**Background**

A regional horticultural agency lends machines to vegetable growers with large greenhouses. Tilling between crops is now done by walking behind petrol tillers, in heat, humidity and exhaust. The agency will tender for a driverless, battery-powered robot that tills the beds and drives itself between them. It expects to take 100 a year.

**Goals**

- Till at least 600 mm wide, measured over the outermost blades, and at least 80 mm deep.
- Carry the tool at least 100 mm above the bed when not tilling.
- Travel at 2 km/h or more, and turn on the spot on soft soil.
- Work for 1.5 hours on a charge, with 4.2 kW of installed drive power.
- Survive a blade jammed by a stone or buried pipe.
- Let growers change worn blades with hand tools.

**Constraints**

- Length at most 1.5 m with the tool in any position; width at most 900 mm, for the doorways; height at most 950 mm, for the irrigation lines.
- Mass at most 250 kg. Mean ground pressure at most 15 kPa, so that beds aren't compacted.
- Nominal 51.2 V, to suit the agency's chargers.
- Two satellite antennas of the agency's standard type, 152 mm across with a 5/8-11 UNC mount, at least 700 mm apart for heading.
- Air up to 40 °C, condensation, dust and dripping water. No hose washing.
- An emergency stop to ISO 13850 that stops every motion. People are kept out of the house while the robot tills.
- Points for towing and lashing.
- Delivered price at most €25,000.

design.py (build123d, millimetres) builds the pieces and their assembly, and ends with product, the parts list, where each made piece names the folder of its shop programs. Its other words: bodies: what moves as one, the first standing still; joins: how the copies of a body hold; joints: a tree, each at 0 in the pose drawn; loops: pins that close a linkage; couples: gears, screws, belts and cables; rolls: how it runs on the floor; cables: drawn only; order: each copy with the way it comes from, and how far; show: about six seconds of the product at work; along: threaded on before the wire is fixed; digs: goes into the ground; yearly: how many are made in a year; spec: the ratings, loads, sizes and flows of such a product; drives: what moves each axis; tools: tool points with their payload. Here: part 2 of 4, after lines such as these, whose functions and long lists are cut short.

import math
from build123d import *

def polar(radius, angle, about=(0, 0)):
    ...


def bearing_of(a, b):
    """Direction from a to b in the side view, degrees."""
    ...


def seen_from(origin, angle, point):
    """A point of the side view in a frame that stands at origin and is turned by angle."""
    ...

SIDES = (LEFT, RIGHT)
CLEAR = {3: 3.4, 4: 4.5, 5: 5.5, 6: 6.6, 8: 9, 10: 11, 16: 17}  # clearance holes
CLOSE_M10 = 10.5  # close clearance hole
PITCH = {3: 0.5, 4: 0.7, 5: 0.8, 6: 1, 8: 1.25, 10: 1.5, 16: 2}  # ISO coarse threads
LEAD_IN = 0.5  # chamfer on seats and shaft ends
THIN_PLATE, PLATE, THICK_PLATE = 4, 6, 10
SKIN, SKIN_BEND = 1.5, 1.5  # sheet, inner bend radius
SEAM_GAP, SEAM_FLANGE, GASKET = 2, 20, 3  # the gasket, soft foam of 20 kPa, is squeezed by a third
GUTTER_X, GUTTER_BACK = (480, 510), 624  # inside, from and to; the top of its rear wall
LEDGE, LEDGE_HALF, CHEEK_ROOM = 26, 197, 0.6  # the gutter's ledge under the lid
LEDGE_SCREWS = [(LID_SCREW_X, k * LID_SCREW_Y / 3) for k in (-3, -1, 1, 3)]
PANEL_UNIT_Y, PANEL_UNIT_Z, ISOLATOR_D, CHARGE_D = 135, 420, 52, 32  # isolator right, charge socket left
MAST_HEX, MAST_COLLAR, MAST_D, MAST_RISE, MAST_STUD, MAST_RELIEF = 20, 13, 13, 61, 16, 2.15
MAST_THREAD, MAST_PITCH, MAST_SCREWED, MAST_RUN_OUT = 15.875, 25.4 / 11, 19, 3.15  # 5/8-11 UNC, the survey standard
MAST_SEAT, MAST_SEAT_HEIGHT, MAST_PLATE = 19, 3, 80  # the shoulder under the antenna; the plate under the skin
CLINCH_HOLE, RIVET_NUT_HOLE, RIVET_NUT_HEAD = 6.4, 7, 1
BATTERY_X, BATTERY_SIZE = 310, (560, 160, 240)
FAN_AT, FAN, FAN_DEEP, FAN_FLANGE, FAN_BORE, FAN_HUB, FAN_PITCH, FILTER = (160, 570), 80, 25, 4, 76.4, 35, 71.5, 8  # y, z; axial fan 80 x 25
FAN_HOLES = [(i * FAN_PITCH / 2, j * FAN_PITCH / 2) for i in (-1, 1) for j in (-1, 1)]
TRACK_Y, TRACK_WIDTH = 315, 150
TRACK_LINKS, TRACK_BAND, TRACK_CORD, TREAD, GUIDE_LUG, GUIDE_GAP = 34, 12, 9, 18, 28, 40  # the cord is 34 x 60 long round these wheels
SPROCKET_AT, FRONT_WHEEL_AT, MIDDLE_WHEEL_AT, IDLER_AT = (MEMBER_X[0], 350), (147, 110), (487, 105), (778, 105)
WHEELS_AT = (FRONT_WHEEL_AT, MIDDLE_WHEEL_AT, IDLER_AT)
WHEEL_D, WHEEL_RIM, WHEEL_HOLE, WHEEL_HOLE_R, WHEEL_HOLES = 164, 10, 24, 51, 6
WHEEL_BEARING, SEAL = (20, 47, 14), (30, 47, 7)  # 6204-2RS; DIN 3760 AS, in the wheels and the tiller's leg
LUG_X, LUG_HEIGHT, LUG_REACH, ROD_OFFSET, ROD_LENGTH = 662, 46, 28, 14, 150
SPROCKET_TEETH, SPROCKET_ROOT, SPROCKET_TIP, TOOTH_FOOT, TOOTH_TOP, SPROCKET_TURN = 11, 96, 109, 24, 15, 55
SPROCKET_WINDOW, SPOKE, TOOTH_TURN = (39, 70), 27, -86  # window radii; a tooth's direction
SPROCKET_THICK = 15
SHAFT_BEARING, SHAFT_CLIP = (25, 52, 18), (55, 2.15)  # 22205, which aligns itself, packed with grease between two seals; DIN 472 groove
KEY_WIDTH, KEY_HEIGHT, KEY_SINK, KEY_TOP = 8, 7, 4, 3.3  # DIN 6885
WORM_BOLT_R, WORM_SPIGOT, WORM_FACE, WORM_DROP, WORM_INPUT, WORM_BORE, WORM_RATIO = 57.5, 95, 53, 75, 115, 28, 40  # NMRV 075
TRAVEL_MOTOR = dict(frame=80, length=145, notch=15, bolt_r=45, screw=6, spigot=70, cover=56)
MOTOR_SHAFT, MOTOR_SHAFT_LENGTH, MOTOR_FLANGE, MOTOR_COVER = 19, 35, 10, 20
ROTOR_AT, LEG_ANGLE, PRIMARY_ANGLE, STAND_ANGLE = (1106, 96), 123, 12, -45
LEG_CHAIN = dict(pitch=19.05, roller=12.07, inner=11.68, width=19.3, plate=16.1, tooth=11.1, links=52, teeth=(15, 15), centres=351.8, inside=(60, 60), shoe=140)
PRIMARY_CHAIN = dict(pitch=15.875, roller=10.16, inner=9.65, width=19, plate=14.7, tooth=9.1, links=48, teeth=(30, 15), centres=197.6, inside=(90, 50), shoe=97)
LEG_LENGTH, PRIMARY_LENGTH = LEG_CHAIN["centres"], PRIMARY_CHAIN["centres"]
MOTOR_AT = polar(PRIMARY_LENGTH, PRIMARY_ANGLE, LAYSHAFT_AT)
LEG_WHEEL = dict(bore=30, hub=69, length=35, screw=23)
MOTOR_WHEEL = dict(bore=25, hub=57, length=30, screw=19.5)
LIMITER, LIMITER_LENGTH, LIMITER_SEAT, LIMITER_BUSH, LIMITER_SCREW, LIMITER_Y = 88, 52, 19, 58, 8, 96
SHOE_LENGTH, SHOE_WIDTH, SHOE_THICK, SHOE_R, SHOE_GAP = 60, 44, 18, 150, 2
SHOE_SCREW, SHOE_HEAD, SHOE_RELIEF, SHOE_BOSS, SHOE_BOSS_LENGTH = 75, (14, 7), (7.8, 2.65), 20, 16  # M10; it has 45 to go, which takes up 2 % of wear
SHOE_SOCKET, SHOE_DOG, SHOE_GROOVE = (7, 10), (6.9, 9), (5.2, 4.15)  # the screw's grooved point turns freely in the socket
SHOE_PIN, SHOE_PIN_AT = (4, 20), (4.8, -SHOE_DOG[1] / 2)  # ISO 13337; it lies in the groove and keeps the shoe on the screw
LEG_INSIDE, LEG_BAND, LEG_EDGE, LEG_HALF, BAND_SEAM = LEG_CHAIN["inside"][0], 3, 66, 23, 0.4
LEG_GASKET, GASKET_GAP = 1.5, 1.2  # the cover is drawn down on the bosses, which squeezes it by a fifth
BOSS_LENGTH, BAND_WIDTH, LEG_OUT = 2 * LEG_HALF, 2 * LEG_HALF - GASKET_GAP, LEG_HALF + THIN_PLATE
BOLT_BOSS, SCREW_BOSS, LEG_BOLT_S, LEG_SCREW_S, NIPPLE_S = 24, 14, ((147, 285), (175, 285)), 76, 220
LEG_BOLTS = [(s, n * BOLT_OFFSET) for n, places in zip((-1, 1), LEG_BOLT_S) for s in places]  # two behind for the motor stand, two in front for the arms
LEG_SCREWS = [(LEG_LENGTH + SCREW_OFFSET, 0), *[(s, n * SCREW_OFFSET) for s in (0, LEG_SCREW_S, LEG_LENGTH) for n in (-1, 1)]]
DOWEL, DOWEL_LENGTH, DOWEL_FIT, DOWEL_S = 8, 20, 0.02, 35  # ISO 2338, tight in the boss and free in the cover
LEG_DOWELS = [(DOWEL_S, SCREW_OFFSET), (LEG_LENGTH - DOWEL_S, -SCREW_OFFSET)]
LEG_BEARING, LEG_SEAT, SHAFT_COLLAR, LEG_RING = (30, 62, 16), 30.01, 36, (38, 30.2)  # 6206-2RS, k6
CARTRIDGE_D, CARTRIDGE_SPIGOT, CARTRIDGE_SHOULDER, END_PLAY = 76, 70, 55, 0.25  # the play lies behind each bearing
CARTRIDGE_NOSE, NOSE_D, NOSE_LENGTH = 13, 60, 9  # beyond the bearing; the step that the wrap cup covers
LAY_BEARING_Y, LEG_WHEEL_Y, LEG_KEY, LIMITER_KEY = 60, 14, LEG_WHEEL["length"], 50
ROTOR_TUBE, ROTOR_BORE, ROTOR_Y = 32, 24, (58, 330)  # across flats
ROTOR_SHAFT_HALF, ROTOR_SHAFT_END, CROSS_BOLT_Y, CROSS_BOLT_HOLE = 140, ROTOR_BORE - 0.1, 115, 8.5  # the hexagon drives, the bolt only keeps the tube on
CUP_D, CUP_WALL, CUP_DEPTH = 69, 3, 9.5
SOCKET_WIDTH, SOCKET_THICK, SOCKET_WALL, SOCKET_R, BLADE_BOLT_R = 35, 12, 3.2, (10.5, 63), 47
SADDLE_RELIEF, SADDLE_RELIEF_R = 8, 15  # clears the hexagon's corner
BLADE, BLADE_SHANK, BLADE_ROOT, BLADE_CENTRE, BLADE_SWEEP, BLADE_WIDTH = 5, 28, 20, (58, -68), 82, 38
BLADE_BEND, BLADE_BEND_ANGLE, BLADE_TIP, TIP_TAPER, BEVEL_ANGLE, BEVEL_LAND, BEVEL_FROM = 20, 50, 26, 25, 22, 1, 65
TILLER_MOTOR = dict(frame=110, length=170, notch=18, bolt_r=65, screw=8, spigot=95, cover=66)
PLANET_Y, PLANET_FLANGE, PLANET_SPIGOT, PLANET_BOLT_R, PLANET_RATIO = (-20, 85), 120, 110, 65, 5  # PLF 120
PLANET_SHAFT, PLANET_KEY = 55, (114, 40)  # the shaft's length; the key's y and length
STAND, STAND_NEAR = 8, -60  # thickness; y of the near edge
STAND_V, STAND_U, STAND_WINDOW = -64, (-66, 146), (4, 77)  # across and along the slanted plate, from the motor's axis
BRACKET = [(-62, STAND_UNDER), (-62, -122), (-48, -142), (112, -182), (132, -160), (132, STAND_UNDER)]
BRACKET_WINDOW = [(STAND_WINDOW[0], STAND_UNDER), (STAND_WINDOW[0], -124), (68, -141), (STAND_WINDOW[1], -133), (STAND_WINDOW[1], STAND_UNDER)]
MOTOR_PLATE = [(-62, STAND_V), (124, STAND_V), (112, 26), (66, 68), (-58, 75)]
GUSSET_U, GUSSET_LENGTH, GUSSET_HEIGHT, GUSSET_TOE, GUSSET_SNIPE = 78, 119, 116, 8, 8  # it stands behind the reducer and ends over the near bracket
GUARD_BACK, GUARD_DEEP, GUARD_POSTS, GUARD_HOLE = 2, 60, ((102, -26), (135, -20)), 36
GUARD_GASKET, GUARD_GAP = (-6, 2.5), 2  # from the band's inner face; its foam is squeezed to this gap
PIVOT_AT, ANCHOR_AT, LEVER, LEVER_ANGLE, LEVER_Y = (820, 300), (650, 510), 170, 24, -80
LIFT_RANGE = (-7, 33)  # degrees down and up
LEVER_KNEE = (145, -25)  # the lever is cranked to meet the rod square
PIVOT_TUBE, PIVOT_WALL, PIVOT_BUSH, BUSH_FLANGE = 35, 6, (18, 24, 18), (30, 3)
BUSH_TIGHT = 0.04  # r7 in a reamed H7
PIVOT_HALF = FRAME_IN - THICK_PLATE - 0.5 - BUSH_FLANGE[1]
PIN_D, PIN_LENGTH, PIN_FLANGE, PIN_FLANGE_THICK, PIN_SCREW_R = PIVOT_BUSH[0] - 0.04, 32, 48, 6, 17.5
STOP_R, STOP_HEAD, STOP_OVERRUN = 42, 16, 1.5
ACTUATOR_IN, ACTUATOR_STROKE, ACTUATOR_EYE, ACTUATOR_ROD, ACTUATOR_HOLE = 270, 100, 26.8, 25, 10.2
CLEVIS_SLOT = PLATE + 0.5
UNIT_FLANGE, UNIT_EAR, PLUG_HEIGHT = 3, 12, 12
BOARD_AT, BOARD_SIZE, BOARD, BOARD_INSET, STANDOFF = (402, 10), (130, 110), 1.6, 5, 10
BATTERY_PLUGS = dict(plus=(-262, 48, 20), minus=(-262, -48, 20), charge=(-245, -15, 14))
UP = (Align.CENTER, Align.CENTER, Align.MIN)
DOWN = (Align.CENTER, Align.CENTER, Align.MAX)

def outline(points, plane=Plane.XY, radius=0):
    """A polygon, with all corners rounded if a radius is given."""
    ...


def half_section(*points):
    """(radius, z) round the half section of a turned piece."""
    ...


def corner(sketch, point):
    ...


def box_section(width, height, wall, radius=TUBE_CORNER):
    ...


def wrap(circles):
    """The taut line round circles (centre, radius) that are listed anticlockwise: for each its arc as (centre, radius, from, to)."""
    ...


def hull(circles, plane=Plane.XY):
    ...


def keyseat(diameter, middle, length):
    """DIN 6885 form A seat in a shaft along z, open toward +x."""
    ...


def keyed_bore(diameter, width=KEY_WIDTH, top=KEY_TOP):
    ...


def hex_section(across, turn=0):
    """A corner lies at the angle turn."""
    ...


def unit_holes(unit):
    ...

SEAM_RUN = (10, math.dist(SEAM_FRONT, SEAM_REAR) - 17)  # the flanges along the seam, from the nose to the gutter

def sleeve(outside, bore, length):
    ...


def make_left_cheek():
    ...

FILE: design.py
def make_right_cheek():
    with BuildPart() as cheek:
        add(mirror(make_left_cheek(), Plane.XZ, mode=Mode.PRIVATE))
    return cheek.part


def make_lid_gasket():
    with BuildPart() as gasket:
        Box(SEAM_RUN[1] - SEAM_RUN[0], SEAM_FLANGE - 5, GASKET, align=(Align.MIN, Align.CENTER, Align.MIN))
    return gasket.part


def make_ledge_gasket():
    """Keeps what splashes in the gutter from creeping in under the lid."""
    with BuildPart() as gasket:
        with BuildSketch():
            with Locations((GUTTER_X[0] - LEDGE, 0)):
                Rectangle(LEDGE - SKIN - SKIN_BEND, 2 * LEDGE_HALF, align=(Align.MIN, Align.CENTER))
            with Locations(*LEDGE_SCREWS):
                Circle(5, mode=Mode.SUBTRACT)  # round the clinch nuts
        extrude(amount=GASKET)
    return gasket.part


def make_antenna_post():
    r, neck, under, start, top = MAST_THREAD / 2, MAST_D / 2, MAST_RISE - MAST_SEAT_HEIGHT, MAST_RISE + MAST_RUN_OUT, MAST_RISE + MAST_SCREWED
    with BuildPart() as post:
        with BuildSketch():
            RegularPolygon(MAST_HEX / 2, 6, major_radius=False)
        extrude(amount=MAST_COLLAR)
        revolve(half_section((0, MAST_COLLAR), (neck, MAST_COLLAR), (neck, under), (MAST_SEAT / 2, under), (MAST_SEAT / 2, MAST_RISE), (neck, MAST_RISE),
                             (neck, start), (r, start), (r, top - 1.5), (r - 1.5, top), (0, top)), Axis.Z)
        revolve(half_section((0, 0), (3.9, 0), (3.9, -MAST_RELIEF), (5, -MAST_RELIEF), (5, 1 - MAST_STUD), (4, -MAST_STUD), (0, -MAST_STUD)), Axis.Z)  # M10 stud with its relief
    return post.part


def make_antenna_plate():
    """Spreads a push on the antenna over the thin skin."""
    return sleeve(MAST_PLATE, CLOSE_M10, THIN_PLATE)


# ---------------------------------------------------------------- lift

def make_pivot_tube():
    with BuildPart() as tube:
        Cylinder(PIVOT_TUBE / 2, 2 * PIVOT_HALF)
        Hole(PIVOT_TUBE / 2 - PIVOT_WALL)
        with Locations((0, 0, PIVOT_HALF), Location((0, 0, -PIVOT_HALF), (180, 0, 0))):
            CounterSinkHole(PIVOT_BUSH[1] / 2, PIVOT_BUSH[1] / 2 + LEAD_IN, PIVOT_BUSH[2] + 2, 90)
    return tube.part


TUBE_HOLE = PIVOT_TUBE + 0.2  # plates slide on to be welded


def make_lift_arm():
    pivot = seen_from(ROTOR_AT, LEG_ANGLE, PIVOT_AT)
    with BuildPart() as arm:
        with BuildSketch():
            add(hull([(LEG_BOLTS[2], 16), (LEG_BOLTS[3], 16), (pivot, 30)]))
            with Locations(*LEG_BOLTS[2:]):
                Circle(CLOSE_M10 / 2, mode=Mode.SUBTRACT)
            with Locations(pivot):
                Circle(TUBE_HOLE / 2, mode=Mode.SUBTRACT)
        extrude(amount=PLATE)
    return arm.part


def make_lift_lever():
    with BuildPart() as lever:
        with BuildSketch():
            add(hull([((0, 0), 36), (LEVER_KNEE, 16)]))
            add(hull([(LEVER_KNEE, 16), ((LEVER, 0), 11)]))
            Circle(TUBE_HOLE / 2, mode=Mode.SUBTRACT)
            with Locations((LEVER, 0)):
                Circle(ACTUATOR_HOLE / 2, mode=Mode.SUBTRACT)
        extrude(amount=PLATE)
    return lever.part


def make_lift_stop():
    """Two horns that meet a screw head on the hitch plate just beyond the actuator's end switches."""
    head = math.degrees(math.asin(STOP_HEAD / 2 / STOP_R))
    first, last = 180 - LIFT_RANGE[1] - STOP_OVERRUN - head, 180 - LIFT_RANGE[0] + STOP_OVERRUN + head
    with BuildPart() as stop:
        with BuildSketch():
            Circle(STOP_R - STOP_HEAD / 2 - 3)
            for edge, way in ((first, -1), (last, 1)):
                add(outline([polar(20, edge), polar(STOP_R + 6, edge), polar(STOP_R + 6, edge + way * 14), polar(28, edge + way * 50)]))
            Circle(TUBE_HOLE / 2, mode=Mode.SUBTRACT)
        extrude(amount=PLATE)
    return stop.part


def make_pivot_pin():
    with BuildPart() as pin:
        revolve(half_section((0, -PIN_LENGTH), (PIN_D / 2 - 1, -PIN_LENGTH), (PIN_D / 2, 1 - PIN_LENGTH), (PIN_D / 2, 0), (PIN_FLANGE / 2, 0), (PIN_FLANGE / 2, PIN_FLANGE_THICK), (0, PIN_FLANGE_THICK)), Axis.Z)
        with Locations((0, 0, PIN_FLANGE_THICK)):
            with PolarLocations(PIN_SCREW_R, 3):
                Hole(CLEAR[6] / 2, PIN_FLANGE_THICK)
    return pin.part


# ---------------------------------------------------------------- tiller leg, motor stand and guard

def leg_face():
    with BuildSketch() as face:
        with Locations((LEG_LENGTH / 2, 0)):
            SlotCenterToCenter(LEG_LENGTH, 2 * LEG_EDGE)
        for places, boss, hole in ((LEG_BOLTS, BOLT_BOSS, CLOSE_M10), (LEG_SCREWS, SCREW_BOSS, CLEAR[6]), (LEG_DOWELS, SCREW_BOSS, DOWEL + DOWEL_FIT)):
            with Locations(*places):
                Circle(boss / 2 + 3)
                Circle(hole / 2, mode=Mode.SUBTRACT)
    return face.sketch


def make_leg_plate():
    with BuildPart() as plate:
        extrude(leg_face(), THIN_PLATE)
        with Locations((0, 0), (LEG_LENGTH, 0)):
            Hole(CARTRIDGE_SPIGOT / 2 + 0.1)
        with Locations((NIPPLE_S, 0)):
            Hole(6 / 2)  # M6 for a grease nipple
    return plate.part


def make_leg_gasket():
    with BuildPart() as gasket:
        with BuildSketch():
            add(leg_face())
            with Locations((LEG_LENGTH / 2, 0)):
                SlotCenterToCenter(LEG_LENGTH, 2 * LEG_INSIDE - 2, mode=Mode.SUBTRACT)
            for places, boss in ((LEG_BOLTS, BOLT_BOSS), (LEG_SCREWS + LEG_DOWELS, SCREW_BOSS)):
                with Locations(*places):
                    Circle(boss / 2 + 0.2, mode=Mode.SUBTRACT)  # the bosses pass through and locate it
        extrude(amount=LEG_GASKET)
    return gasket.part


def chain_case(chain, offset=0):
    """The circles round a chain's two wheels, so far outside the band's inner face; the driven wheel lies at the origin, the slack strand toward +y."""
    return [((x, 0), r + offset) for x, r in zip((0, chain["centres"]), chain["inside"])]


def on_band(chain, strand=1):
    """The shoe's place on the band's inner face, with y across the strand; strand -1 gives the place opposite."""
    _, r, normal, _ = wrap(chain_case(chain))[0]
    x, y = polar(chain["shoe"], normal - 90, polar(r, normal))
    return Location((x, strand * y), strand * (normal - 90))


def on_shoe_screw(chain, out):
    """z points out of the case, from so far outside the band's inner face."""
    return on_band(chain) * Pos(0, out, LEG_HALF) * Rot(-90, 0, 0)


def rolled_band(chain, thick, width):
    """The wall round a chain, with a welded seam beside the tight strand."""
    with BuildPart() as band:
        with BuildSketch():
            add(hull(chain_case(chain, thick)))
            add(hull(chain_case(chain)), mode=Mode.SUBTRACT)
            with Locations(on_band(chain, -1)):
                Rectangle(BAND_SEAM, 4 * thick, mode=Mode.SUBTRACT)
        extrude(amount=width)
        with Locations(on_shoe_screw(chain, thick)):
            Hole(CLEAR[10] / 2, 2 * thick)
    return band.part


def make_leg_band():
    return rolled_band(LEG_CHAIN, LEG_BAND, BAND_WIDTH)


def make_chain_shoe():
    """Its screw's shoulder presses it on the slack strand; the case's side keeps it from turning. Its back lies on y = 0."""
    r, deep = SHOE_SOCKET[0] / 2, SHOE_SOCKET[1]
    with BuildPart() as shoe:
        with BuildSketch():
            Rectangle(SHOE_LENGTH, 2 * SHOE_THICK, align=(Align.CENTER, Align.MAX))
            with Locations((0, SHOE_R - SHOE_THICK)):
                Circle(SHOE_R, mode=Mode.INTERSECT)
            with Locations(SHOE_PIN_AT):
                Circle(SHOE_PIN[0] / 2, mode=Mode.SUBTRACT)
        extrude(amount=SHOE_WIDTH / 2, both=True)
        revolve(outline([(0, 0), (r, 0), (r, -deep), (0, -deep - 0.6 * r)]), Axis.Y, mode=Mode.SUBTRACT)
    return shoe.part


def make_shoe_screw():
    r, tip = SHOE_DOG[0] / 2, -SHOE_SCREW - SHOE_DOG[1]
    with BuildPart() as screw:
        add(hexagon(*SHOE_HEAD))
        revolve(shank(10, SHOE_SCREW), Axis.Z)
        revolve(shank(SHOE_DOG[0], -tip), Axis.Z)
        for (root, width), middle, outside in ((SHOE_RELIEF, -SHOE_RELIEF[1] / 2, 5), (SHOE_GROOVE, SHOE_PIN_AT[1] - SHOE_SCREW, r)):
            with BuildSketch(Plane.XZ):
                with Locations((outside, middle)):
                    Rectangle(2 * outside - root, width)
            revolve(axis=Axis.Z, mode=Mode.SUBTRACT)
        revolve(half_section((0, tip), (1.5, tip), (0, tip + 1.5)), Axis.Z, mode=Mode.SUBTRACT)  # centre hole
    return screw.part


def make_shoe_boss():
    return sleeve(SHOE_BOSS, 10, SHOE_BOSS_LENGTH)  # M10


def make_bolt_boss():
    return sleeve(BOLT_BOSS, CLOSE_M10, BOSS_LENGTH)


def make_dowel_boss():
    return sleeve(SCREW_BOSS, DOWEL - DOWEL_FIT, BOSS_LENGTH)


BOSS_TAPPED = 16


def tapped_boss(length):
    with BuildPart() as boss:
        add(sleeve(SCREW_BOSS, 6 - PITCH[6], length))
        with Locations((0, 0, length)):
            Hole(6 / 2, BOSS_TAPPED)  # M6
    return boss.part


def make_screw_boss():
    return tapped_boss(BOSS_LENGTH)


def cartridge_length(bearing_y):
    return bearing_y - LEG_HALF + LEG_BEARING[2] + CARTRIDGE_NOSE


def cartridge(bearing_y):
    """Bearing and seal housing; z = 0 is the leg plate's inner face."""
    length, r, out, spigot, nose = cartridge_length(bearing_y), LEG_BEARING[1] / 2, CARTRIDGE_D / 2, CARTRIDGE_SPIGOT / 2, NOSE_D / 2
    shoulder, step = length - CARTRIDGE_NOSE + END_PLAY, length - NOSE_LENGTH
    with BuildPart() as housing:
        revolve(half_section((r + 1, 0), (spigot, 0), (spigot, THIN_PLATE), (out, THIN_PLATE), (out, step - 1), (out - 1, step), (nose, step), (nose, length - LEAD_IN), (nose - LEAD_IN, length),
                             (SEAL[1] / 2 + 1, length), (SEAL[1] / 2, length - 1), (SEAL[1] / 2, shoulder + 1), (CARTRIDGE_SHOULDER / 2, shoulder + 1), (CARTRIDGE_SHOULDER / 2, shoulder),
                             (r, shoulder), (r, 1)), Axis.Z)
    return housing.part


def make_short_housing():
    return cartridge(LEG_OUT)


def make_long_housing():
    return cartridge(LAY_BEARING_Y)


LEG_RING_LENGTH = LEG_OUT + LEG_WHEEL_Y - LEG_WHEEL["length"]


def make_leg_ring():
    return sleeve(*LEG_RING, LEG_RING_LENGTH)


LEG_KEYSEAT = (LEG_WHEEL_Y - LEG_KEY / 2, LEG_KEY + KEY_WIDTH)  # y, length: the square-ended key fills its straight part
LIMITER_KEYSEAT = (LIMITER_Y + LIMITER_LENGTH / 2, LIMITER_KEY)
HEXAGON_TURNED = 27.4  # over the corners of the rotor shaft's ends


def make_rotor_shaft():
    """z runs toward the robot's right, from its middle."""
    r, end, tip = LEG_SEAT / 2, HEXAGON_TURNED / 2, ROTOR_SHAFT_HALF
    journal = [(r, ROTOR_Y[0] - 2), (end, ROTOR_Y[0]), (end, tip - 2.5), (end - 2.5, tip), (2, tip), (0, tip - 2)]
    with BuildSketch() as flats:
        Circle(r)
        add(hex_section(ROTOR_SHAFT_END, 30), mode=Mode.SUBTRACT)
    with BuildPart() as shaft:
        revolve(half_section((r, LEG_WHEEL_Y), (SHAFT_COLLAR / 2, LEG_WHEEL_Y), (SHAFT_COLLAR / 2, LEG_OUT), (r, LEG_OUT), *journal, *[(x, -z) for x, z in journal[::-1]]), Axis.Z)
        for side in SIDES:
            extrude(Plane.XY.offset(side * ROTOR_Y[0]) * flats.sketch, side * tip, mode=Mode.SUBTRACT)
        extrude(keyseat(LEG_BEARING[0], *LEG_KEYSEAT), KEY_HEIGHT, mode=Mode.SUBTRACT)
        with Locations(*[Location((0, 0, side * CROSS_BOLT_Y), (0, 90, 0)) for side in SIDES]):
            Hole(CROSS_BOLT_HOLE / 2, ROTOR_SHAFT_END)
    return shaft.part


LAYSHAFT_Y = (-LEG_OUT - LEG_BEARING[2] - 1, LIMITER_Y + LIMITER_LENGTH + 1)


def make_layshaft():
    r, (start, end) = LEG_SEAT / 2, LAYSHAFT_Y
    with BuildPart() as shaft:
        revolve(half_section((0, start), (r - 1, start), (r, start + 1), (r, LEG_WHEEL_Y), (SHAFT_COLLAR / 2, LEG_WHEEL_Y), (SHAFT_COLLAR / 2, LAY_BEARING_Y), (r, LAY_BEARING_Y), (r, end - 1), (r - 1, end), (0, end)), Axis.Z)
        for seat in (LEG_KEYSEAT, LIMITER_KEYSEAT):
            extrude(keyseat(LEG_BEARING[0], *seat), KEY_HEIGHT, mode=Mode.SUBTRACT)
    return shaft.part


def make_tiller_bracket():
    with BuildPart() as bracket:
        with BuildSketch() as face:
            add(outline([*BRACKET, *BRACKET_WINDOW[::-1]]))
            fillet([corner(face, p) for p in (*BRACKET[1:-1], *BRACKET_WINDOW[1:-1])], 5)
            with Locations(*[seen_from(MOTOR_AT, STAND_ANGLE, polar(math.hypot(*bolt), bearing_of((0, 0), bolt) + LEG_ANGLE, ROTOR_AT)) for bolt in LEG_BOLTS[:2]]):
                Circle(CLOSE_M10 / 2, mode=Mode.SUBTRACT)
        extrude(amount=PLATE)
    return bracket.part


def make_stand_plate():
    with BuildPart() as plate:
        with BuildSketch():
            with Locations((sum(STAND_U) / 2, (STAND_NEAR + PLANET_Y[1] + PLATE) / 2)):
                RectangleRounded(STAND_U[1] - STAND_U[0], PLANET_Y[1] + PLATE - STAND_NEAR, 3)
        extrude(amount=STAND)
    return plate.part


def make_motor_plate():
    with BuildPart() as plate:
        with BuildSketch() as face:
            add(outline(MOTOR_PLATE))
            fillet([corner(face, p) for p in MOTOR_PLATE[2:]], 1)
            Circle(PLANET_SPIGOT / 2 + 0.15, mode=Mode.SUBTRACT)
            with PolarLocations(PLANET_BOLT_R, 4, 45):
                Circle(CLEAR[8] / 2, mode=Mode.SUBTRACT)
        extrude(amount=PLATE)
    return plate.part


def make_stand_gusset():
    """Braces the motor plate, from which the gear motor overhangs. The cut corner clears the weld between the two plates."""
    with BuildPart() as gusset:
        with BuildSketch():
            add(outline([(GUSSET_SNIPE, 0), (GUSSET_LENGTH, 0), (GUSSET_LENGTH, GUSSET_TOE), (GUSSET_TOE, GUSSET_HEIGHT), (0, GUSSET_HEIGHT), (0, GUSSET_SNIPE)]))
        extrude(amount=PLATE)
    return gusset.part


def make_guard_back():
    with BuildPart() as back:
        with BuildSketch():
            add(hull(chain_case(PRIMARY_CHAIN, GUARD_GASKET[1])))
            with Locations(Location((PRIMARY_LENGTH, 0), STAND_ANGLE - PRIMARY_ANGLE)):
                RectangleRounded(PLANET_FLANGE, PLANET_FLANGE, 10)
                with PolarLocations(PLANET_BOLT_R, 4, 45):
                    Circle(CLEAR[8] / 2, mode=Mode.SUBTRACT)
            with Locations((0, 0), (PRIMARY_LENGTH, 0)):
                Circle(GUARD_HOLE / 2, mode=Mode.SUBTRACT)
        extrude(amount=GUARD_BACK)
    return back.part


def make_guard_post():
    return tapped_boss(GUARD_DEEP)


def make_guard_gasket():
    with BuildPart() as gasket:
        with BuildSketch():
            add(hull(chain_case(PRIMARY_CHAIN, GUARD_GASKET[1])))
            add(hull(chain_case(PRIMARY_CHAIN, GUARD_GASKET[0])), mode=Mode.SUBTRACT)
        extrude(amount=GASKET)
    return gasket.part


def make_guard_ring():
    """Foam between the long housing and the guard's back: it keeps the dust out round the layshaft."""
    return sleeve(NOSE_D, SEAL[1], GASKET)


def make_guard_band():
    return rolled_band(PRIMARY_CHAIN, SKIN, GUARD_DEEP - GUARD_GAP)


def make_guard_lid():
    with BuildPart() as lid:
        with BuildSketch():
            add(hull(chain_case(PRIMARY_CHAIN, SKIN)))
            with Locations(*GUARD_POSTS):
                Circle(CLEAR[6] / 2, mode=Mode.SUBTRACT)
        extrude(amount=SKIN)
    return lid.part


# ---------------------------------------------------------------- rotor

def make_rotor_tube():
    with BuildPart() as tube:
        with BuildSketch():
            add(hex_section(ROTOR_TUBE))
            add(hex_section(ROTOR_BORE), mode=Mode.SUBTRACT)
        extrude(amount=ROTOR_Y[1] - ROTOR_Y[0])
        with Locations(Location((0, 0, CROSS_BOLT_Y - ROTOR_Y[0]), (90, 0, 0))):
            Hole(CROSS_BOLT_HOLE / 2, ROTOR_TUBE)
    return tube.part


CUP_HOLE = ROTOR_TUBE + 0.2


def make_wrap_cup():
    r = CUP_D / 2
    with BuildPart() as cup:
        revolve(half_section((0, 0), (r - CUP_WALL, 0), (r - CUP_WALL, -CUP_DEPTH), (r, -CUP_DEPTH), (r, CUP_WALL), (0, CUP_WALL)), Axis.Z)
        extrude(hex_section(CUP_HOLE), CUP_WALL, mode=Mode.SUBTRACT)
    return cup.part


def make_blade_socket():
    """z runs outward from the rotor's axis, which lies along y."""
    with BuildPart() as socket:
        extrude(Plane.XY.offset(SOCKET_R[0]) * box_section(SOCKET_WIDTH, SOCKET_THICK, SOCKET_WALL), SOCKET_R[1] - SOCKET_R[0])
        extrude(Plane.XZ * hex_section(ROTOR_TUBE, 90), SOCKET_THICK, both=True, mode=Mode.SUBTRACT)  # it sits astride a corner of the tube
        with Locations(Location((0, 0, SADDLE_RELIEF_R), (90, 0, 0))):
            Hole(SADDLE_RELIEF / 2, SOCKET_THICK)
        with Locations(Location((0, 0, BLADE_BOLT_R), (90, 0, 0))):
            Hole(CLOSE_M10 / 2, SOCKET_THICK)
    return socket.part


BLADE_EDGE_X = BLADE_CENTRE[0] + BLADE_SWEEP
BEVEL_RUN = 40  # the wheel runs out this far along the edge's tangent


def make_left_blade():
    """Flat on z = 0, the tip bent up, the leading edge ground from below."""
    half, (cx, cy), back = BLADE_SHANK / 2, BLADE_CENTRE, BLADE_EDGE_X - BLADE_WIDTH
    fold = Axis((0, cy, BLADE + BLADE_BEND), (-1, 0, 0))
    tip = Pos(fold.position) * Rot(-BLADE_BEND_ANGLE, 0, 0) * Pos(-fold.position)
    slope = math.tan(math.radians(BEVEL_ANGLE))
    wedge = [(1, BLADE - BEVEL_LAND + slope), (1, -1), (-(BLADE - BEVEL_LAND + 1) / slope, -1)]  # (outward, z)
    radial = lambda angle: Plane((*polar(BLADE_SWEEP, angle, BLADE_CENTRE), 0), x_dir=(*polar(1, angle), 0), z_dir=(*polar(1, angle - 90), 0))
    with BuildPart() as blade:
        with BuildSketch():
            with BuildLine():
                Polyline((SOCKET_R[1] + 1, -half), (BLADE_ROOT, -half), (BLADE_ROOT, half), (cx, half))
                CenterArc(BLADE_CENTRE, BLADE_SWEEP, 90, -90)
                Line((BLADE_EDGE_X, cy), (back, cy))
                TangentArc((back, cy), (SOCKET_R[1] + 1, -half), tangent=(0, 1))
            make_face()
            with Locations((BLADE_BOLT_R, 0)):
                Circle(CLOSE_M10 / 2, mode=Mode.SUBTRACT)
        extrude(amount=BLADE, dir=(0, 0, 1))
        revolve(outline([(back, 0), (BLADE_EDGE_X, 0), (BLADE_EDGE_X, BLADE), (back, BLADE)], Plane.XZ.offset(-cy)), fold, BLADE_BEND_ANGLE)
        extrude(outline([(back, cy), (back, cy - BLADE_TIP), (BLADE_EDGE_X - BLADE_TIP * math.tan(math.radians(TIP_TAPER)), cy - BLADE_TIP), (BLADE_EDGE_X, cy)], Plane(tip)), BLADE)
        extrude(outline(wedge, radial(BEVEL_FROM)), BEVEL_RUN, dir=(*polar(1, BEVEL_FROM + 90), 0), mode=Mode.SUBTRACT)
        revolve(outline(wedge, radial(0)), Axis((cx, cy, 0), (0, 0, 1)), BEVEL_FROM, mode=Mode.SUBTRACT)
        extrude(outline(wedge, radial(0)), BEVEL_RUN, dir=(0, -1, 0), mode=Mode.SUBTRACT)
        for taper in (0, TIP_TAPER):
            extrude(outline(wedge, Plane(tip * Pos(BLADE_EDGE_X, cy) * Rot(0, 0, -taper) * Plane.XZ.location)), BEVEL_RUN, both=True, mode=Mode.SUBTRACT)
    return blade.part


def make_right_blade():
    with BuildPart() as blade:
        add(mirror(make_left_blade(), Plane.XY, mode=Mode.PRIVATE))
    return blade.part


# ---------------------------------------------------------------- bought: fasteners and machine elements

def hexagon(across, height, base=0):
    """A hexagon with its top corners turned off."""
    with BuildPart() as part:
        with BuildSketch(Plane.XY.offset(base)):
            RegularPolygon(across / 2, 6, major_radius=False)
        extrude(amount=height)
        revolve(half_section((across / 2 - 0.3, base + height), (across, base + height), (across, base + height - 0.3 * across)), Axis.Z, mode=Mode.SUBTRACT)
    return part.part


def shank(d, length):
    return half_section((0, 0), (d / 2, 0), (d / 2, 0.6 - length), (d / 2 - 0.6, -length), (0, -length))


def socket_recess(across, top, depth):
    with BuildSketch(Plane.XY.offset(top - depth)) as recess:
        RegularPolygon(across / 2, 6, major_radius=False)
    return recess.sketch


def cap_screw(d, length):
    """ISO 4762"""
    head, key = {3: (5.5, 2.5), 4: (7, 3), 5: (8.5, 4), 6: (10, 5), 8: (13, 6), 10: (16, 8)}[d]
    with BuildPart() as screw:
        Cylinder(head / 2, d, align=UP)
        chamfer(screw.edges().group_by(Axis.Z)[-1], d / 12)
        revolve(shank(d, length), Axis.Z)
        extrude(socket_recess(key, d, 0.55 * d), d, mode=Mode.SUBTRACT)
    return screw.part


def button_screw(length):
    """ISO 7380 M5"""
    with BuildPart() as screw:
        revolve(half_section((0, 0), (4.75, 0), (4.75, 0.4), (4.2, 1.3), (2.6, 2.75), (0, 2.75)), Axis.Z)
        revolve(shank(5, length), Axis.Z)
        extrude(socket_recess(3, 2.75, 2), 3, mode=Mode.SUBTRACT)
    return screw.part


def make_set_screw():
    """ISO 4026 M6 x 12"""
    with BuildPart() as screw:
        revolve(shank(6, 12), Axis.Z)
        extrude(socket_recess(3, 0, 3.5), 4, mode=Mode.SUBTRACT)
    return screw.part


FLANGE_HEADS = {8: (13, 8, 17.9), 10: (15, 10, 21.8), 16: (24, 16, 34.5)}  # across flats, height, flange


def flange_head(d, height):
    across, _, flange = FLANGE_HEADS[d]
    with BuildPart() as head:
        add(hexagon(across, height))
        revolve(half_section((0, 0), (flange / 2, 0), (flange / 2, 0.15 * d), (across / 2 - 0.5, 0.3 * d), (0, 0.3 * d)), Axis.Z)
    return head.part


def flange_bolt(d, length):
    """DIN 6921"""
    with BuildPart() as bolt:
        add(flange_head(d, 0.92 * FLANGE_HEADS[d][1]))
        revolve(shank(d, length), Axis.Z)
    return bolt.part


def flange_nut(d):
    """DIN 6923"""
    with BuildPart() as nut:
        add(flange_head(d, FLANGE_HEADS[d][1]))
        Hole(d / 2)
    return nut.part


def plain_nut(d, across, height):
    with BuildPart() as nut:
        add(hexagon(across, height))
        Hole(d / 2)
    return nut.part


def make_shoe_pin():
    """ISO 13337, about its middle"""
    d, length = SHOE_PIN
    with BuildPart() as pin:
        Cylinder(d / 2, length)
        chamfer(pin.edges().filter_by(GeomType.CIRCLE), 0.75, 0.25)
        Hole(d / 2 - 0.5)
        with Locations((0, -d / 2)):
            Box(0.5, d, length, mode=Mode.SUBTRACT)
    return pin.part


def make_dowel():
    """ISO 2338"""
    with BuildPart() as dowel:
        Cylinder(DOWEL / 2, DOWEL_LENGTH, align=UP)
        chamfer(dowel.edges().filter_by(GeomType.CIRCLE), 0.8)
    return dowel.part


def make_fan_nut():
    """ISO 10511 M4"""
    with BuildPart() as nut:
        add(hexagon(7, 3.2))
        Cylinder(3.3, 5, align=UP)
        Hole(4 / 2)
    return nut.part


def make_tension_rod():
    with BuildPart() as rod:
        revolve(shank(10, ROD_LENGTH), Axis.Z)
    return rod.part


def make_rivet_nut():
    with BuildPart() as nut:
        revolve(half_section((2.8, RIVET_NUT_HEAD), (6.5, RIVET_NUT_HEAD), (6.5, 0), (RIVET_NUT_HOLE / 2, 0), (RIVET_NUT_HOLE / 2, -9), (2.5, -9), (2.5, -3.5), (2.8, -3.5)), Axis.Z)
    return nut.part


def make_clinch_nut():
    with BuildPart() as nut:
        revolve(half_section((2.5, -0.9), (CLINCH_HOLE / 2, -0.9), (CLINCH_HOLE / 2, 0), (4.35, 0), (4.35, 2), (2.5, 2)), Axis.Z)
    return nut.part


def make_standoff():
    with BuildPart() as standoff:
        add(hexagon(5.5, STANDOFF))
        revolve(shank(3, 6), Axis.Z)
        with Locations((0, 0, STANDOFF)):
            Hole(3 / 2, 6)
    return standoff.part


def parallel_key(length):
    """DIN 6885 A, 8 x 7: it stands on x = 0 and lies along z."""
    with BuildPart() as key:
        extrude(keyseat(2 * KEY_SINK, 0, length), KEY_HEIGHT)
    return key.part


def square_key(length):
    """DIN 6885 B, 8 x 7, lying likewise."""
    with BuildPart() as key:
        Box(KEY_HEIGHT, KEY_WIDTH, length, align=(Align.MIN, Align.CENTER, Align.CENTER))
    return key.part


RACE = {WHEEL_BEARING: 28.6, SHAFT_BEARING: 33.6, LEG_BEARING: 40.3}  # over the inner ring


def inner_ring(size):
    with BuildPart() as ring:
        add(sleeve(RACE[size], size[0], size[2]))
        chamfer(ring.edges().filter_by(GeomType.CIRCLE).group_by(SortBy.RADIUS)[0], LEAD_IN)
    return ring.part


def outer_ring(size):
    with BuildPart() as ring:
        add(sleeve(size[1], RACE[size] + 0.2, size[2]))
        chamfer(ring.edges().filter_by(GeomType.CIRCLE).group_by(SortBy.RADIUS)[-1], LEAD_IN)
        with Locations((0, 0, 0), (0, 0, size[2])):
            Cylinder(size[1] / 2 - 3.5, 0.6, mode=Mode.SUBTRACT)  # the seals lie below the faces
    return ring.part


LEG_BALLS = (23, 4.75)  # the radii of the 6206's pitch circle and of a ball


def make_leg_inner_ring():
    with BuildPart() as ring:
        add(inner_ring(LEG_BEARING))
        with Locations((0, 0, LEG_BEARING[2] / 2)):
            Torus(*LEG_BALLS, mode=Mode.SUBTRACT)
    return ring.part


def make_leg_outer_ring():
    with BuildPart() as ring:
        add(outer_ring(LEG_BEARING))
        with Locations((0, 0, LEG_BEARING[2] / 2)):
            Torus(LEG_BALLS[0], LEG_BALLS[1] - 0.05)
    return ring.part


def circlip(groove, thick):
    """DIN 472, sprung into its groove."""
    with BuildPart() as clip:
        with BuildSketch():
            Circle(groove / 2)
            with Locations((0, -0.9)):
                Circle(groove / 2 - 3.6, mode=Mode.SUBTRACT)
            with Locations(*[(side * 6.5, 4.3 - groove / 2) for side in SIDES]):
                Circle(2.9)
                Circle(1.25, mode=Mode.SUBTRACT)
            Rectangle(7.3, groove, align=(Align.CENTER, Align.MAX), mode=Mode.SUBTRACT)
        extrude(amount=thick)
    return clip.part


def shaft_seal(size):
    """DIN 3760 AS: the air side lies on z = 0."""
    r, out, w = size[0] / 2, size[1] / 2, size[2]
    with BuildPart() as seal:
        revolve(half_section((r, 0.3), (r + 1.5, 0), (out - 0.5, 0), (out, 0.7), (out, w - 0.7), (out - 0.5, w), (out - 2, w), (out - 2, 2), (r + 2.5, 2), (r + 2.5, w - 0.5), (r + 1.6, w - 0.5), (r, 5), (r + 1.4, 2), (r, 0.7)), Axis.Z)
    return seal.part


def make_seal_cap():
    with BuildPart() as cap:
        Cylinder(SEAL[1] / 2, SEAL[2], align=UP)
        with Locations((0, 0, SEAL[2])):
            Hole(SEAL[1] / 2 - 2, SEAL[2] - 2)
    return cap.part


def make_pivot_bush():
    bore, outside, length = PIVOT_BUSH
    with BuildPart() as bush:
        Cylinder(BUSH_FLANGE[0] / 2, BUSH_FLANGE[1], align=UP)
        Cylinder((outside + BUSH_TIGHT) / 2, length - BUSH_FLANGE[1], align=DOWN)
        chamfer(bush.edges().group_by(Axis.Z)[0], 0.6)
        Hole(bore / 2)
    return bush.part


CLEVIS_LENGTH, CLEVIS_CROSS = 35, 30.5


def make_clevis_pin():
    with BuildPart() as pin:
        Cylinder(9, 4, align=UP)
        revolve(shank(10, CLEVIS_LENGTH), Axis.Z)
        with Locations(Location((0, 0, -CLEVIS_CROSS), (90, 0, 0))):
            Hole(3.2 / 2, 10)
    return pin.part

def make_split_pin():
    """Eye on +z, legs opened beyond the clevis pin."""
    with BuildPart() as pin:
        Cylinder(1.45, 14)
        with Locations(Location((0, 0, 8), (0, 90, 0))):
            Cylinder(2.9, 2.9)
        with Locations((0, 0, -6.3)):
            Box(2.9, 12, 1.45)
    return pin.part


def make_grease_nipple():
    with BuildPart() as nipple:
        add(hexagon(7, 3))
        revolve(half_section((0, -4), (3, -4), (3, 0), (2.5, 3), (2.2, 6.5), (3.25, 8), (2.2, 10), (0, 10)), Axis.Z)
    return nipple.part


def pitch_radius(chain, teeth):
    return chain["pitch"] / 2 / math.sin(math.pi / teeth)


def toothed_plate(chain, teeth):
    """A gap points along +x."""
    r, roller = pitch_radius(chain, teeth), chain["roller"]
    with BuildSketch() as gap:
        with Locations((r, 0)):
            Circle(0.505 * roller)
        Polygon((r - 0.2 * roller, -0.46 * roller), (r + 0.44 * roller, -0.75 * roller), (r + 0.44 * roller, 0.75 * roller), (r - 0.2 * roller, 0.46 * roller), align=None)
    with BuildSketch() as teeth_:
        Circle(r + 0.34 * roller)
        with PolarLocations(0, teeth):
            add(gap.sketch, mode=Mode.SUBTRACT)
    return teeth_.sketch


def chain_wheel(chain, size):
    """z = 0 is the toothed end; a gap and the keyway point along +x."""
    bore, hub = size["bore"] / 2, size["hub"] / 2
    with BuildPart() as wheel:
        extrude(toothed_plate(chain, chain["teeth"][1]), chain["tooth"])
        Cylinder(hub, size["length"], align=UP)
        extrude(keyed_bore(size["bore"]), size["length"], mode=Mode.SUBTRACT)
        Cone(bore + LEAD_IN, bore - 1, 1 + LEAD_IN, align=UP, mode=Mode.SUBTRACT)
        with Locations(Location((hub, 0, size["screw"]), (0, 90, 0))):
            Hole(6 / 2, hub - bore)  # M6 set screw on the key
    return wheel.part


def make_limiter_hub():
    """Flange and lining, the bush for the chain wheel, then lining, pressure plate, disc springs and setting nut."""
    r, bush, bore, far = LIMITER / 2, LIMITER_BUSH / 2, LEG_BEARING[0] / 2, LIMITER_SEAT + PRIMARY_CHAIN["tooth"]
    with BuildPart() as hub:
        revolve(half_section((bore + LEAD_IN, 0), (r, 0), (r, LIMITER_SEAT), (bush, LIMITER_SEAT), (bush, far), (r, far), (r, far + 9), (r - 2, far + 9), (r - 6, far + 14), (r - 6, LIMITER_LENGTH),
                             (bore, LIMITER_LENGTH), (bore, LEAD_IN)), Axis.Z)
        extrude(keyed_bore(2 * bore), LIMITER_LENGTH, mode=Mode.SUBTRACT)
        with Locations(Location((r, 0, LIMITER_SCREW), (0, 90, 0))):
            Hole(6 / 2, r - bore)  # M6 set screw on the key
    return hub.part


def make_limiter_wheel():
    with BuildPart() as wheel:
        extrude(toothed_plate(PRIMARY_CHAIN, PRIMARY_CHAIN["teeth"][0]), PRIMARY_CHAIN["tooth"])
        Hole(LIMITER_BUSH / 2)
    return wheel.part


def chain_pins(chain, first):
    """Round the driven wheel, where a gap lies at the angle first, along the tight strand, round the driving wheel, and back under the shoe."""
    pitch, bend = chain["pitch"], -SHOE_R - chain["plate"] / 2
    shoe = tuple((on_band(chain) * Pos(0, SHOE_R - SHOE_THICK - SHOE_GAP)).position)[:2]
    arcs = wrap([*[(centre, pitch_radius(chain, teeth)) for (centre, _), teeth in zip(chain_case(chain), chain["teeth"])], (shoe, bend)])
    pins, links = [], (first - arcs[0][2]) * chain["teeth"][0] / 360 % 1
    for (centre, r, start, end), (next_centre, next_r, next_start, _), teeth in zip(arcs, [*arcs[1:], arcs[0]], (*chain["teeth"], math.tau * bend / pitch)):
        leave, meet = polar(r, end, centre), polar(next_r, next_start, next_centre)
        round_it, run = (end - start - 360 * (r < 0)) * teeth / 360, math.dist(leave, meet) / pitch
        while links < round_it + run:
            pins.append(polar(r, start + links * 360 / teeth, centre) if links < round_it else polar((links - round_it) * pitch, bearing_of(leave, meet), leave))
            links += 1
        links -= round_it + run
    return pins


def driving_gap(chain, first):
    """The direction of a gap of the driving wheel."""
    return bearing_of((chain["centres"], 0), max(chain_pins(chain, first)))


def roller_chain(chain, first):
    pins = chain_pins(chain, first)
    with BuildPart() as loop:
        with BuildSketch(Plane.XY.offset(chain["inner"] / 2)):
            with Locations(*[Location(a, bearing_of(a, b)) for a, b in zip(pins, [*pins[1:], pins[0]])]):
                Rectangle(chain["pitch"], 0.75 * chain["plate"], align=(Align.MIN, Align.CENTER))
            with Locations(*pins):
                Circle(chain["plate"] / 2)
        extrude(amount=(chain["width"] - chain["inner"]) / 2)
        mirror(about=Plane.XY)
        with Locations(*pins):
            Cylinder(chain["roller"] / 2, chain["inner"])
    return loop.part


def track_circles(offset):
    return [*[(at, WHEEL_D / 2 + offset) for at in WHEELS_AT], (SPROCKET_AT, SPROCKET_ROOT + offset)]


def track_station(link):
    """The place on the track's inner face so many links on from a sprocket tooth: x along the track, y outward."""
    arcs = wrap(track_circles(TRACK_CORD))
    arcs = [arcs[-1], *arcs[:-1]]
    runs = [math.dist(polar(r, end, c), polar(s, start, d)) for (c, r, _, end), (d, s, start, _) in zip(arcs, [*arcs[1:], arcs[0]])]
    total = sum(runs) + sum(r * math.radians(end - start) for _, r, start, end in arcs)
    tooth = (TOOTH_TURN + 6 * 360 / SPROCKET_TEETH - arcs[0][2]) % 360
    way = (arcs[0][1] * math.radians(tooth) + link * total / TRACK_LINKS) % total
    for (centre, r, start, end), run in zip(arcs, runs):
        round_it = r * math.radians(end - start)
        if way <= round_it + run:
            angle = min(end, start + math.degrees(way / r))
            return Location(polar(max(way - round_it, 0), angle + 90, polar(r - TRACK_CORD, angle, centre)), angle - 90)
        way -= round_it + run


def make_track():
    """150 x 60 x 34 rubber track as it lies on its wheels."""
    top, edge, gap = TRACK_BAND + TREAD, TRACK_WIDTH / 2, GUIDE_GAP / 2
    with BuildPart() as guides:
        extrude(outline([(-12.5, 3), (-4.5, -GUIDE_LUG), (4.5, -GUIDE_LUG), (12.5, 3)], Plane.XY.offset(gap)), 20)
        mirror(about=Plane.XY)
    with BuildPart() as bars:
        for z, ahead in ((edge, -14), (15, 14)):
            with BuildSketch(Plane.XY.offset(z)):
                Polygon((ahead - 15, 3), (ahead + 15, 3), (ahead + 6, top + 1), (ahead - 6, top + 1), align=None)
        loft(ruled=True)
        mirror(about=Plane.XY)
    with BuildPart() as track:
        with Locations(*[track_station(k + 0.27) for k in range(TRACK_LINKS)]):
            add(bars.part)
        extrude(hull(track_circles(top)), edge + 1, both=True, mode=Mode.INTERSECT)
        extrude(hull(track_circles(TRACK_BAND)), edge, both=True)
        extrude(hull(track_circles(0)), edge, both=True, mode=Mode.SUBTRACT)
        with Locations(*[track_station(k + 0.5) for k in range(TRACK_LINKS)]):
            add(guides.part)
        with Locations(*[track_station(k) for k in range(TRACK_LINKS)]):
            Box(30, 2 * TRACK_BAND + 8, SPROCKET_THICK + 4, mode=Mode.SUBTRACT)  # windows for the teeth
    return track.part


# ---------------------------------------------------------------- bought: drives

def notched_square(side, notch):
    with BuildSketch() as square:
        Rectangle(side, side)
        with GridLocations(side, side, 2, 2):
            RectangleRounded(2 * notch, 2 * notch, notch / 2, mode=Mode.SUBTRACT)
    return square.sketch


def motor_plugs(size):
    """On the motor's +x face: (across, along, diameter)."""
    if size is TILLER_MOTOR:
        return dict(power=(-16, -120, 22), thermal=(-24, -155, 11), encoder=(4, -155, 12))
    return dict(power=(0, -30, 18), brake=(0, -85, 11), encoder=(0, -125, 12))


def servo_case(size):
    """The flange's face lies on z = 0 and the shaft points along +z."""
    frame, length = size["frame"], size["length"]
    with BuildPart() as case:
        with BuildSketch():
            RectangleRounded(frame, frame, 6)
            with PolarLocations(size["bolt_r"], 4, 45):
                Circle(CLEAR[size["screw"]] / 2, mode=Mode.SUBTRACT)
        extrude(amount=-MOTOR_FLANGE)
        extrude(Plane.XY.offset(-length) * notched_square(frame, size["notch"]), length - MOTOR_FLANGE)
        extrude(Plane.XY.offset(-length - MOTOR_COVER) * notched_square(size["cover"], 8), MOTOR_COVER)  # encoder cover
        Cylinder(size["spigot"] / 2 - 0.02, 3, align=UP)
        with Locations(*[(0, 0, z) for z in (-28, 28 - length)]):
            Box(frame + 2, frame + 2, 1, mode=Mode.SUBTRACT)  # joints of the end shields
            Cylinder(frame / 2 - 1, 1)
        for across, along, diameter in motor_plugs(size).values():
            with Locations(Location((frame / 2, across, along), (0, 90, 0))):
                Cylinder(diameter / 2, PLUG_HEIGHT, align=UP)
        revolve(half_section((0, 3), (MOTOR_SHAFT / 2 + 0.05, 3), (MOTOR_SHAFT / 2 + 0.05, -19.9), (frame / 4 + 0.5, -19.9), (frame / 4 + 0.5, 39.9 - length), (0, 39.9 - length)), Axis.Z, mode=Mode.SUBTRACT)
    return case.part


def servo_rotor(size):
    r, core = MOTOR_SHAFT / 2, size["frame"] / 4
    with BuildPart() as rotor:
        revolve(half_section((0, MOTOR_SHAFT_LENGTH), (r - 1, MOTOR_SHAFT_LENGTH), (r, MOTOR_SHAFT_LENGTH - 1), (r, -20), (core, -20), (core, 40 - size["length"]), (0, 40 - size["length"])), Axis.Z)
        with Locations((r - 0.5, 0, 20)):
            Box(6, 6, 22)  # key
    return rotor.part


def motor_socket(plane):
    """The keyed bore that takes a motor's shaft."""
    return plane * keyed_bore(MOTOR_SHAFT, 6, 2.8)


WORM_R, WORM_WHEEL_R = 16, 58
WORM_AXIS = Plane((-WORM_INPUT, -WORM_DROP, 0), x_dir=(0, 1, 0), z_dir=(1, 0, 0))  # at the input face, pointing in


def make_worm_case():
    """NMRV 075: the output lies along z, the worm below it, the motor's flange toward -x."""
    size = TRAVEL_MOTOR
    with BuildPart() as case:
        with BuildSketch() as housing:
            with Locations((0, -16.5)):
                RectangleRounded(172, 205, 22)
        extrude(amount=36, both=True)
        with Locations(*[(x, y, 0) for x in (-60, 60) for y in (78, -111)]):
            Box(26, 16, 2 * WORM_FACE - 8)  # feet
        Cylinder(70, 2 * WORM_FACE)
        Cylinder(WORM_SPIGOT / 2 - 0.02, 2 * WORM_FACE + 6)
        with Locations(WORM_AXIS):
            Cylinder(39, WORM_INPUT + 88, align=UP)
            Box(size["frame"] + 4, size["frame"] + 4, 14, align=UP)
            Cylinder(size["spigot"] / 2, 4, align=UP, mode=Mode.SUBTRACT)
            with PolarLocations(size["bolt_r"], 4, 45):
                Cylinder(size["screw"] / 2, 14, align=UP, mode=Mode.SUBTRACT)
            Cylinder(15.05, 40, align=UP, mode=Mode.SUBTRACT)
            with Locations((0, 0, 39.9)):
                Cylinder(WORM_R + 0.05, WORM_INPUT + 20.2, align=UP, mode=Mode.SUBTRACT)
        Cylinder(22.55, 3 * WORM_FACE, mode=Mode.SUBTRACT)
        Cylinder(WORM_WHEEL_R + 2, 24.2, mode=Mode.SUBTRACT)
        with Locations((0, 0, WORM_FACE), (0, 0, -WORM_FACE)):
            with PolarLocations(WORM_BOLT_R, 8):
                Cylinder(8 / 2, 2 * 16, mode=Mode.SUBTRACT)
    return case.part


def make_worm():
    with BuildPart() as worm:
        revolve(half_section((0, 5), (15, 5), (15, 40), (WORM_R, 40), (WORM_R, WORM_INPUT + 60), (0, WORM_INPUT + 60)), Axis.Z)
        extrude(motor_socket(Plane.XY), MOTOR_SHAFT_LENGTH + 2, mode=Mode.SUBTRACT)
    return worm.part


def make_worm_wheel():
    with BuildPart() as wheel:
        Cylinder(22.5, 120)
        Cylinder(WORM_WHEEL_R, 24)
        extrude(keyed_bore(WORM_BORE), 60, both=True, mode=Mode.SUBTRACT)
    return wheel.part


PLANET_LENGTH, PLANET_WALL = PLANET_Y[1] - PLANET_Y[0], 14


def make_planet_case():
    """The input face lies on z = 0, the output points along +z."""
    size = TILLER_MOTOR
    with BuildPart() as case:
        Cylinder(54, PLANET_LENGTH, align=UP)
        for z, side, bolt_r in ((0, size["frame"], size["bolt_r"]), (PLANET_LENGTH - PLANET_WALL, PLANET_FLANGE, PLANET_BOLT_R)):
            with BuildSketch(Plane.XY.offset(z)):
                RectangleRounded(side, side, 8)
                with PolarLocations(bolt_r, 4, 45):
                    Circle(8 / 2, mode=Mode.SUBTRACT)
            extrude(amount=PLANET_WALL)
        with Locations((0, 0, PLANET_LENGTH)):
            Cylinder(PLANET_SPIGOT / 2, 4, align=UP)
        revolve(half_section((0, 0), (size["spigot"] / 2, 0), (size["spigot"] / 2, 4), (16.05, 4), (16.05, 39.9), (20.05, 39.9), (20.05, 44.9), (40.05, 44.9), (40.05, 80.1),
                             (MOTOR_WHEEL["bore"] / 2 + 0.05, 80.1), (MOTOR_WHEEL["bore"] / 2 + 0.05, PLANET_LENGTH + 4), (0, PLANET_LENGTH + 4)), Axis.Z, mode=Mode.SUBTRACT)
    return case.part


def make_planet_sun():
    with BuildPart() as sun:
        revolve(half_section((0, 5), (16, 5), (16, 40), (20, 40), (20, 65), (0, 65)), Axis.Z)
        extrude(motor_socket(Plane.XY), MOTOR_SHAFT_LENGTH + 2, mode=Mode.SUBTRACT)
    return sun.part


def make_planet_carrier():
    r, end = MOTOR_WHEEL["bore"] / 2, PLANET_LENGTH + PLANET_SHAFT
    with BuildPart() as carrier:
        revolve(half_section((0, 65.5), (20.5, 65.5), (20.5, 45), (40, 45), (40, 80), (r, 80), (r, end - 1), (r - 1, end), (0, end)), Axis.Z)
        extrude(keyseat(2 * r, PLANET_KEY[0] - PLANET_Y[0], PLANET_KEY[1]), KEY_HEIGHT, mode=Mode.SUBTRACT)
    return carrier.part


ACTUATOR_GEARBOX, ACTUATOR_OFFSET = (18, 63), 46
ACTUATOR_LEAD = (-ACTUATOR_OFFSET - 26 - 10, 0, 35)  # the cable leaves toward -x


def make_actuator_housing():
    """The rear pin lies along y at the origin, the rod points along +z."""
    (low, high), top = ACTUATOR_GEARBOX, ACTUATOR_IN - 22
    with BuildPart() as housing:
        with BuildSketch(Plane.XY.offset(low)):
            with Locations((-ACTUATOR_OFFSET / 2, 0)):
                SlotCenterToCenter(ACTUATOR_OFFSET, 52)
        extrude(amount=high - low)
        fillet(housing.edges().group_by(Axis.Z)[0] + housing.edges().group_by(Axis.Z)[-1], 2.5)
        Box(ACTUATOR_EYE, ACTUATOR_EYE, low, align=UP)
        Cylinder(ACTUATOR_EYE / 2, ACTUATOR_EYE, rotation=(90, 0, 0))
        Cylinder(ACTUATOR_HOLE / 2, 2 * ACTUATOR_EYE, rotation=(90, 0, 0), mode=Mode.SUBTRACT)
        Box(2 * ACTUATOR_EYE, CLEVIS_SLOT, ACTUATOR_EYE + 4, mode=Mode.SUBTRACT)
        with Locations(Location(ACTUATOR_LEAD, (0, 90, 0))):
            Cylinder(6, 12, align=UP)  # gland
        with Locations((-ACTUATOR_OFFSET, 0, high)):
            Cylinder(23, 92, align=UP)  # motor
        revolve(half_section((ACTUATOR_ROD / 2 + 0.1, high), (19, high), (19, top - 14), (20.5, top - 14), (20.5, top), (ACTUATOR_ROD / 2 + 0.1, top)), Axis.Z)  # tube and wiper
    return housing.part


def make_actuator_rod():
    with BuildPart() as rod:
        with Locations((0, 0, ACTUATOR_GEARBOX[1])):
            Cylinder(ACTUATOR_ROD / 2, ACTUATOR_IN + ACTUATOR_ROD / 2 - ACTUATOR_GEARBOX[1], align=UP)
        with Locations((0, 0, ACTUATOR_IN - 21.5)):
            Cylinder(ACTUATOR_EYE / 2, 21.5 + ACTUATOR_ROD / 2, align=UP)  # clevis
        chamfer(rod.edges().group_by(Axis.Z)[-1], 2)
        with Locations((0, 0, ACTUATOR_IN)):
            Cylinder(ACTUATOR_HOLE / 2, 2 * ACTUATOR_ROD, rotation=(90, 0, 0), mode=Mode.SUBTRACT)
            Box(2 * ACTUATOR_ROD, CLEVIS_SLOT, 2 * 19, mode=Mode.SUBTRACT)
    return rod.part


# ---------------------------------------------------------------- bought: electrics

def make_battery():
    with BuildPart() as battery:
        Box(*BATTERY_SIZE, align=UP)
        fillet(battery.edges(), 5)
        for x, y, diameter in BATTERY_PLUGS.values():
            with Locations((x, y, BATTERY_SIZE[2])):
                Cylinder(diameter / 2, PLUG_HEIGHT, align=UP)
    return battery.part


def shelf_unit(unit, fins=0):
    """A cased unit on a flange, with its plugs in their sockets."""
    length, width, height = unit["size"]
    with BuildPart() as case:
        with BuildSketch():
            RectangleRounded(length, width, 3)
            with Locations(*unit_holes(unit)):
                Circle(CLEAR[4] / 2, mode=Mode.SUBTRACT)
        extrude(amount=UNIT_FLANGE)
        with BuildSketch():
            RectangleRounded(length - 2 * UNIT_EAR, width, 3)
        extrude(amount=height)
        if fins:
            with Locations((0, 0, height / 2 + UNIT_FLANGE)):
                with GridLocations((length - 4 * UNIT_EAR) / (fins - 1), width, fins, 2):
                    Box(6, 14, height, mode=Mode.SUBTRACT)
        for x, y, diameter in unit["plugs"].values():
            with Locations((x, y, height)):
                Cylinder(diameter / 2, PLUG_HEIGHT, align=UP)
    return case.part


FAN_STRUT = 3


def fan_flange():
    with BuildSketch() as flange:
        RectangleRounded(FAN, FAN, 3.5)
        Circle(FAN_BORE / 2, mode=Mode.SUBTRACT)
        with Locations(*FAN_HOLES):
            Circle(4.3 / 2, mode=Mode.SUBTRACT)
    return flange.sketch


def make_fan_frame():
    """The outlet lies on z = 0, and the air flows toward -z."""
    with BuildPart() as frame:
        add(sleeve(FAN - 0.4, FAN_BORE, FAN_DEEP))
        for z in (0, FAN_DEEP - FAN_FLANGE):
            extrude(Plane.XY.offset(z) * fan_flange(), FAN_FLANGE)
        Cylinder(FAN_HUB / 2, FAN_STRUT, align=UP)
        with PolarLocations(0, 2, angular_range=180):
            Box(FAN_BORE + 1, 4, FAN_STRUT, align=UP)
    return frame.part


def make_fan_rotor():
    with BuildPart() as rotor:
        with Locations((0, 0, FAN_STRUT + 0.4)):
            Cylinder(FAN_HUB / 2, FAN_DEEP - FAN_STRUT - 1, align=UP)
        with Locations((0, 0, (FAN_DEEP + FAN_STRUT) / 2)):
            with PolarLocations(25, 7):
                Box(21, 20, 1, rotation=(48, 0, 0))
    return rotor.part


def make_fan_filter():
    """A grille with a filter mat, which is not drawn."""
    with BuildPart() as grille:
        extrude(fan_flange(), FILTER)
        with BuildSketch(Plane.XY.offset(FILTER - 2)):
            with GridLocations(0, 8, 1, 9):
                Rectangle(FAN, 2)
            Circle(FAN_BORE / 2 + 1, mode=Mode.INTERSECT)
        extrude(amount=2)
    return grille.part


def grommet(hole, bore, panel):
    lip = hole / 2 + 1.5 + hole / 15
    with BuildPart() as part:
        revolve(half_section((bore / 2, 1.6), (lip, 1.6), (lip, 0), (hole / 2, 0), (hole / 2, -panel), (lip, -panel), (lip, -panel - 1.6), (bore / 2, -panel - 1.6)), Axis.Z)
    return part.part


def cable_gland(thread, cable):
    with BuildPart() as gland:
        add(hexagon(thread + 4, 6))
        add(hexagon(thread + 4, 10, 9))
        revolve(half_section((0, -9), (thread / 2, -9), (thread / 2, 20), (thread / 2 - 2, 25), (0, 25)), Axis.Z)
        Hole(cable / 2 + 0.1)
    return gland.part


STOP_RISE, STOP_COLLAR, STOP_TRAVEL, STOP_DEEP = 28, 9, 5, 47


def make_stop_body():
    with BuildPart() as body:
        Cylinder(29.5 / 2, STOP_COLLAR, align=UP)
        fillet(body.edges().group_by(Axis.Z)[-1], 1.2)
        Cylinder(22 / 2, 13, align=DOWN)
        revolve(half_section((0, -10), (8.6, -10), (8.6, 4), (7.1, 4), (7.1, STOP_COLLAR), (0, STOP_COLLAR)), Axis.Z, mode=Mode.SUBTRACT)
    return body.part


def make_stop_head():
    under = STOP_COLLAR + STOP_TRAVEL
    with BuildPart() as head:
        with BuildSketch(Plane.XZ) as section:
            add(outline([(0, 1), (8.5, 1), (8.5, 4), (7, 4), (7, under), (14, under), (20, STOP_RISE - 7), (20, STOP_RISE - 1), (0, STOP_RISE)]))
            fillet(corner(section, (20, STOP_RISE - 1)), 3)
        revolve(axis=Axis.Z)
    return head.part


def make_stop_contacts():
    with BuildPart() as contacts:
        with Locations((0, 0, -13)):
            Box(29.5, 29.5, 6, align=DOWN)
            with GridLocations(10, 0, 2, 1):
                Box(9.7, 38, STOP_DEEP - 13, align=DOWN)
    return contacts.part


ISOLATOR_DEEP, ISOLATOR_STUDS = 58, 13


def make_isolator():
    with BuildPart() as body:
        Cylinder(ISOLATOR_D / 2 + 6, 4, align=UP)
        Cylinder(ISOLATOR_D / 2, 36, align=DOWN)
        with Locations(*[(0, side * ISOLATOR_STUDS, -36) for side in SIDES]):
            Box(26, 18, ISOLATOR_DEEP - 36, align=DOWN)  # M10 studs under their boots
        revolve(half_section((0, -8.1), (9.05, -8.1), (9.05, -3.9), (6.05, -3.9), (6.05, 4), (0, 4)), Axis.Z, mode=Mode.SUBTRACT)
    return body.part


def make_isolator_knob():
    with BuildPart() as knob:
        revolve(half_section((0, -8), (9, -8), (9, -4), (6, -4), (6, 4.1), (22, 4.1), (22, 8), (0, 8)), Axis.Z)
        with BuildSketch(Plane.XY.offset(8)):
            SlotOverall(44, 12)
        extrude(amount=12)
    return knob.part


def make_charge_socket():
    with BuildPart() as socket:
        Cylinder(CHARGE_D / 2 + 6, 3, align=UP)
        Cylinder(CHARGE_D / 2 + 2, 6, align=UP)  # screw cap
        Cylinder(CHARGE_D / 2, 34, align=DOWN)
    return socket.part


ANTENNA_RIM, ANTENNA_R, ANTENNA_TOP, ANTENNA_TAPPED = (26, 36), 76, 59, 22
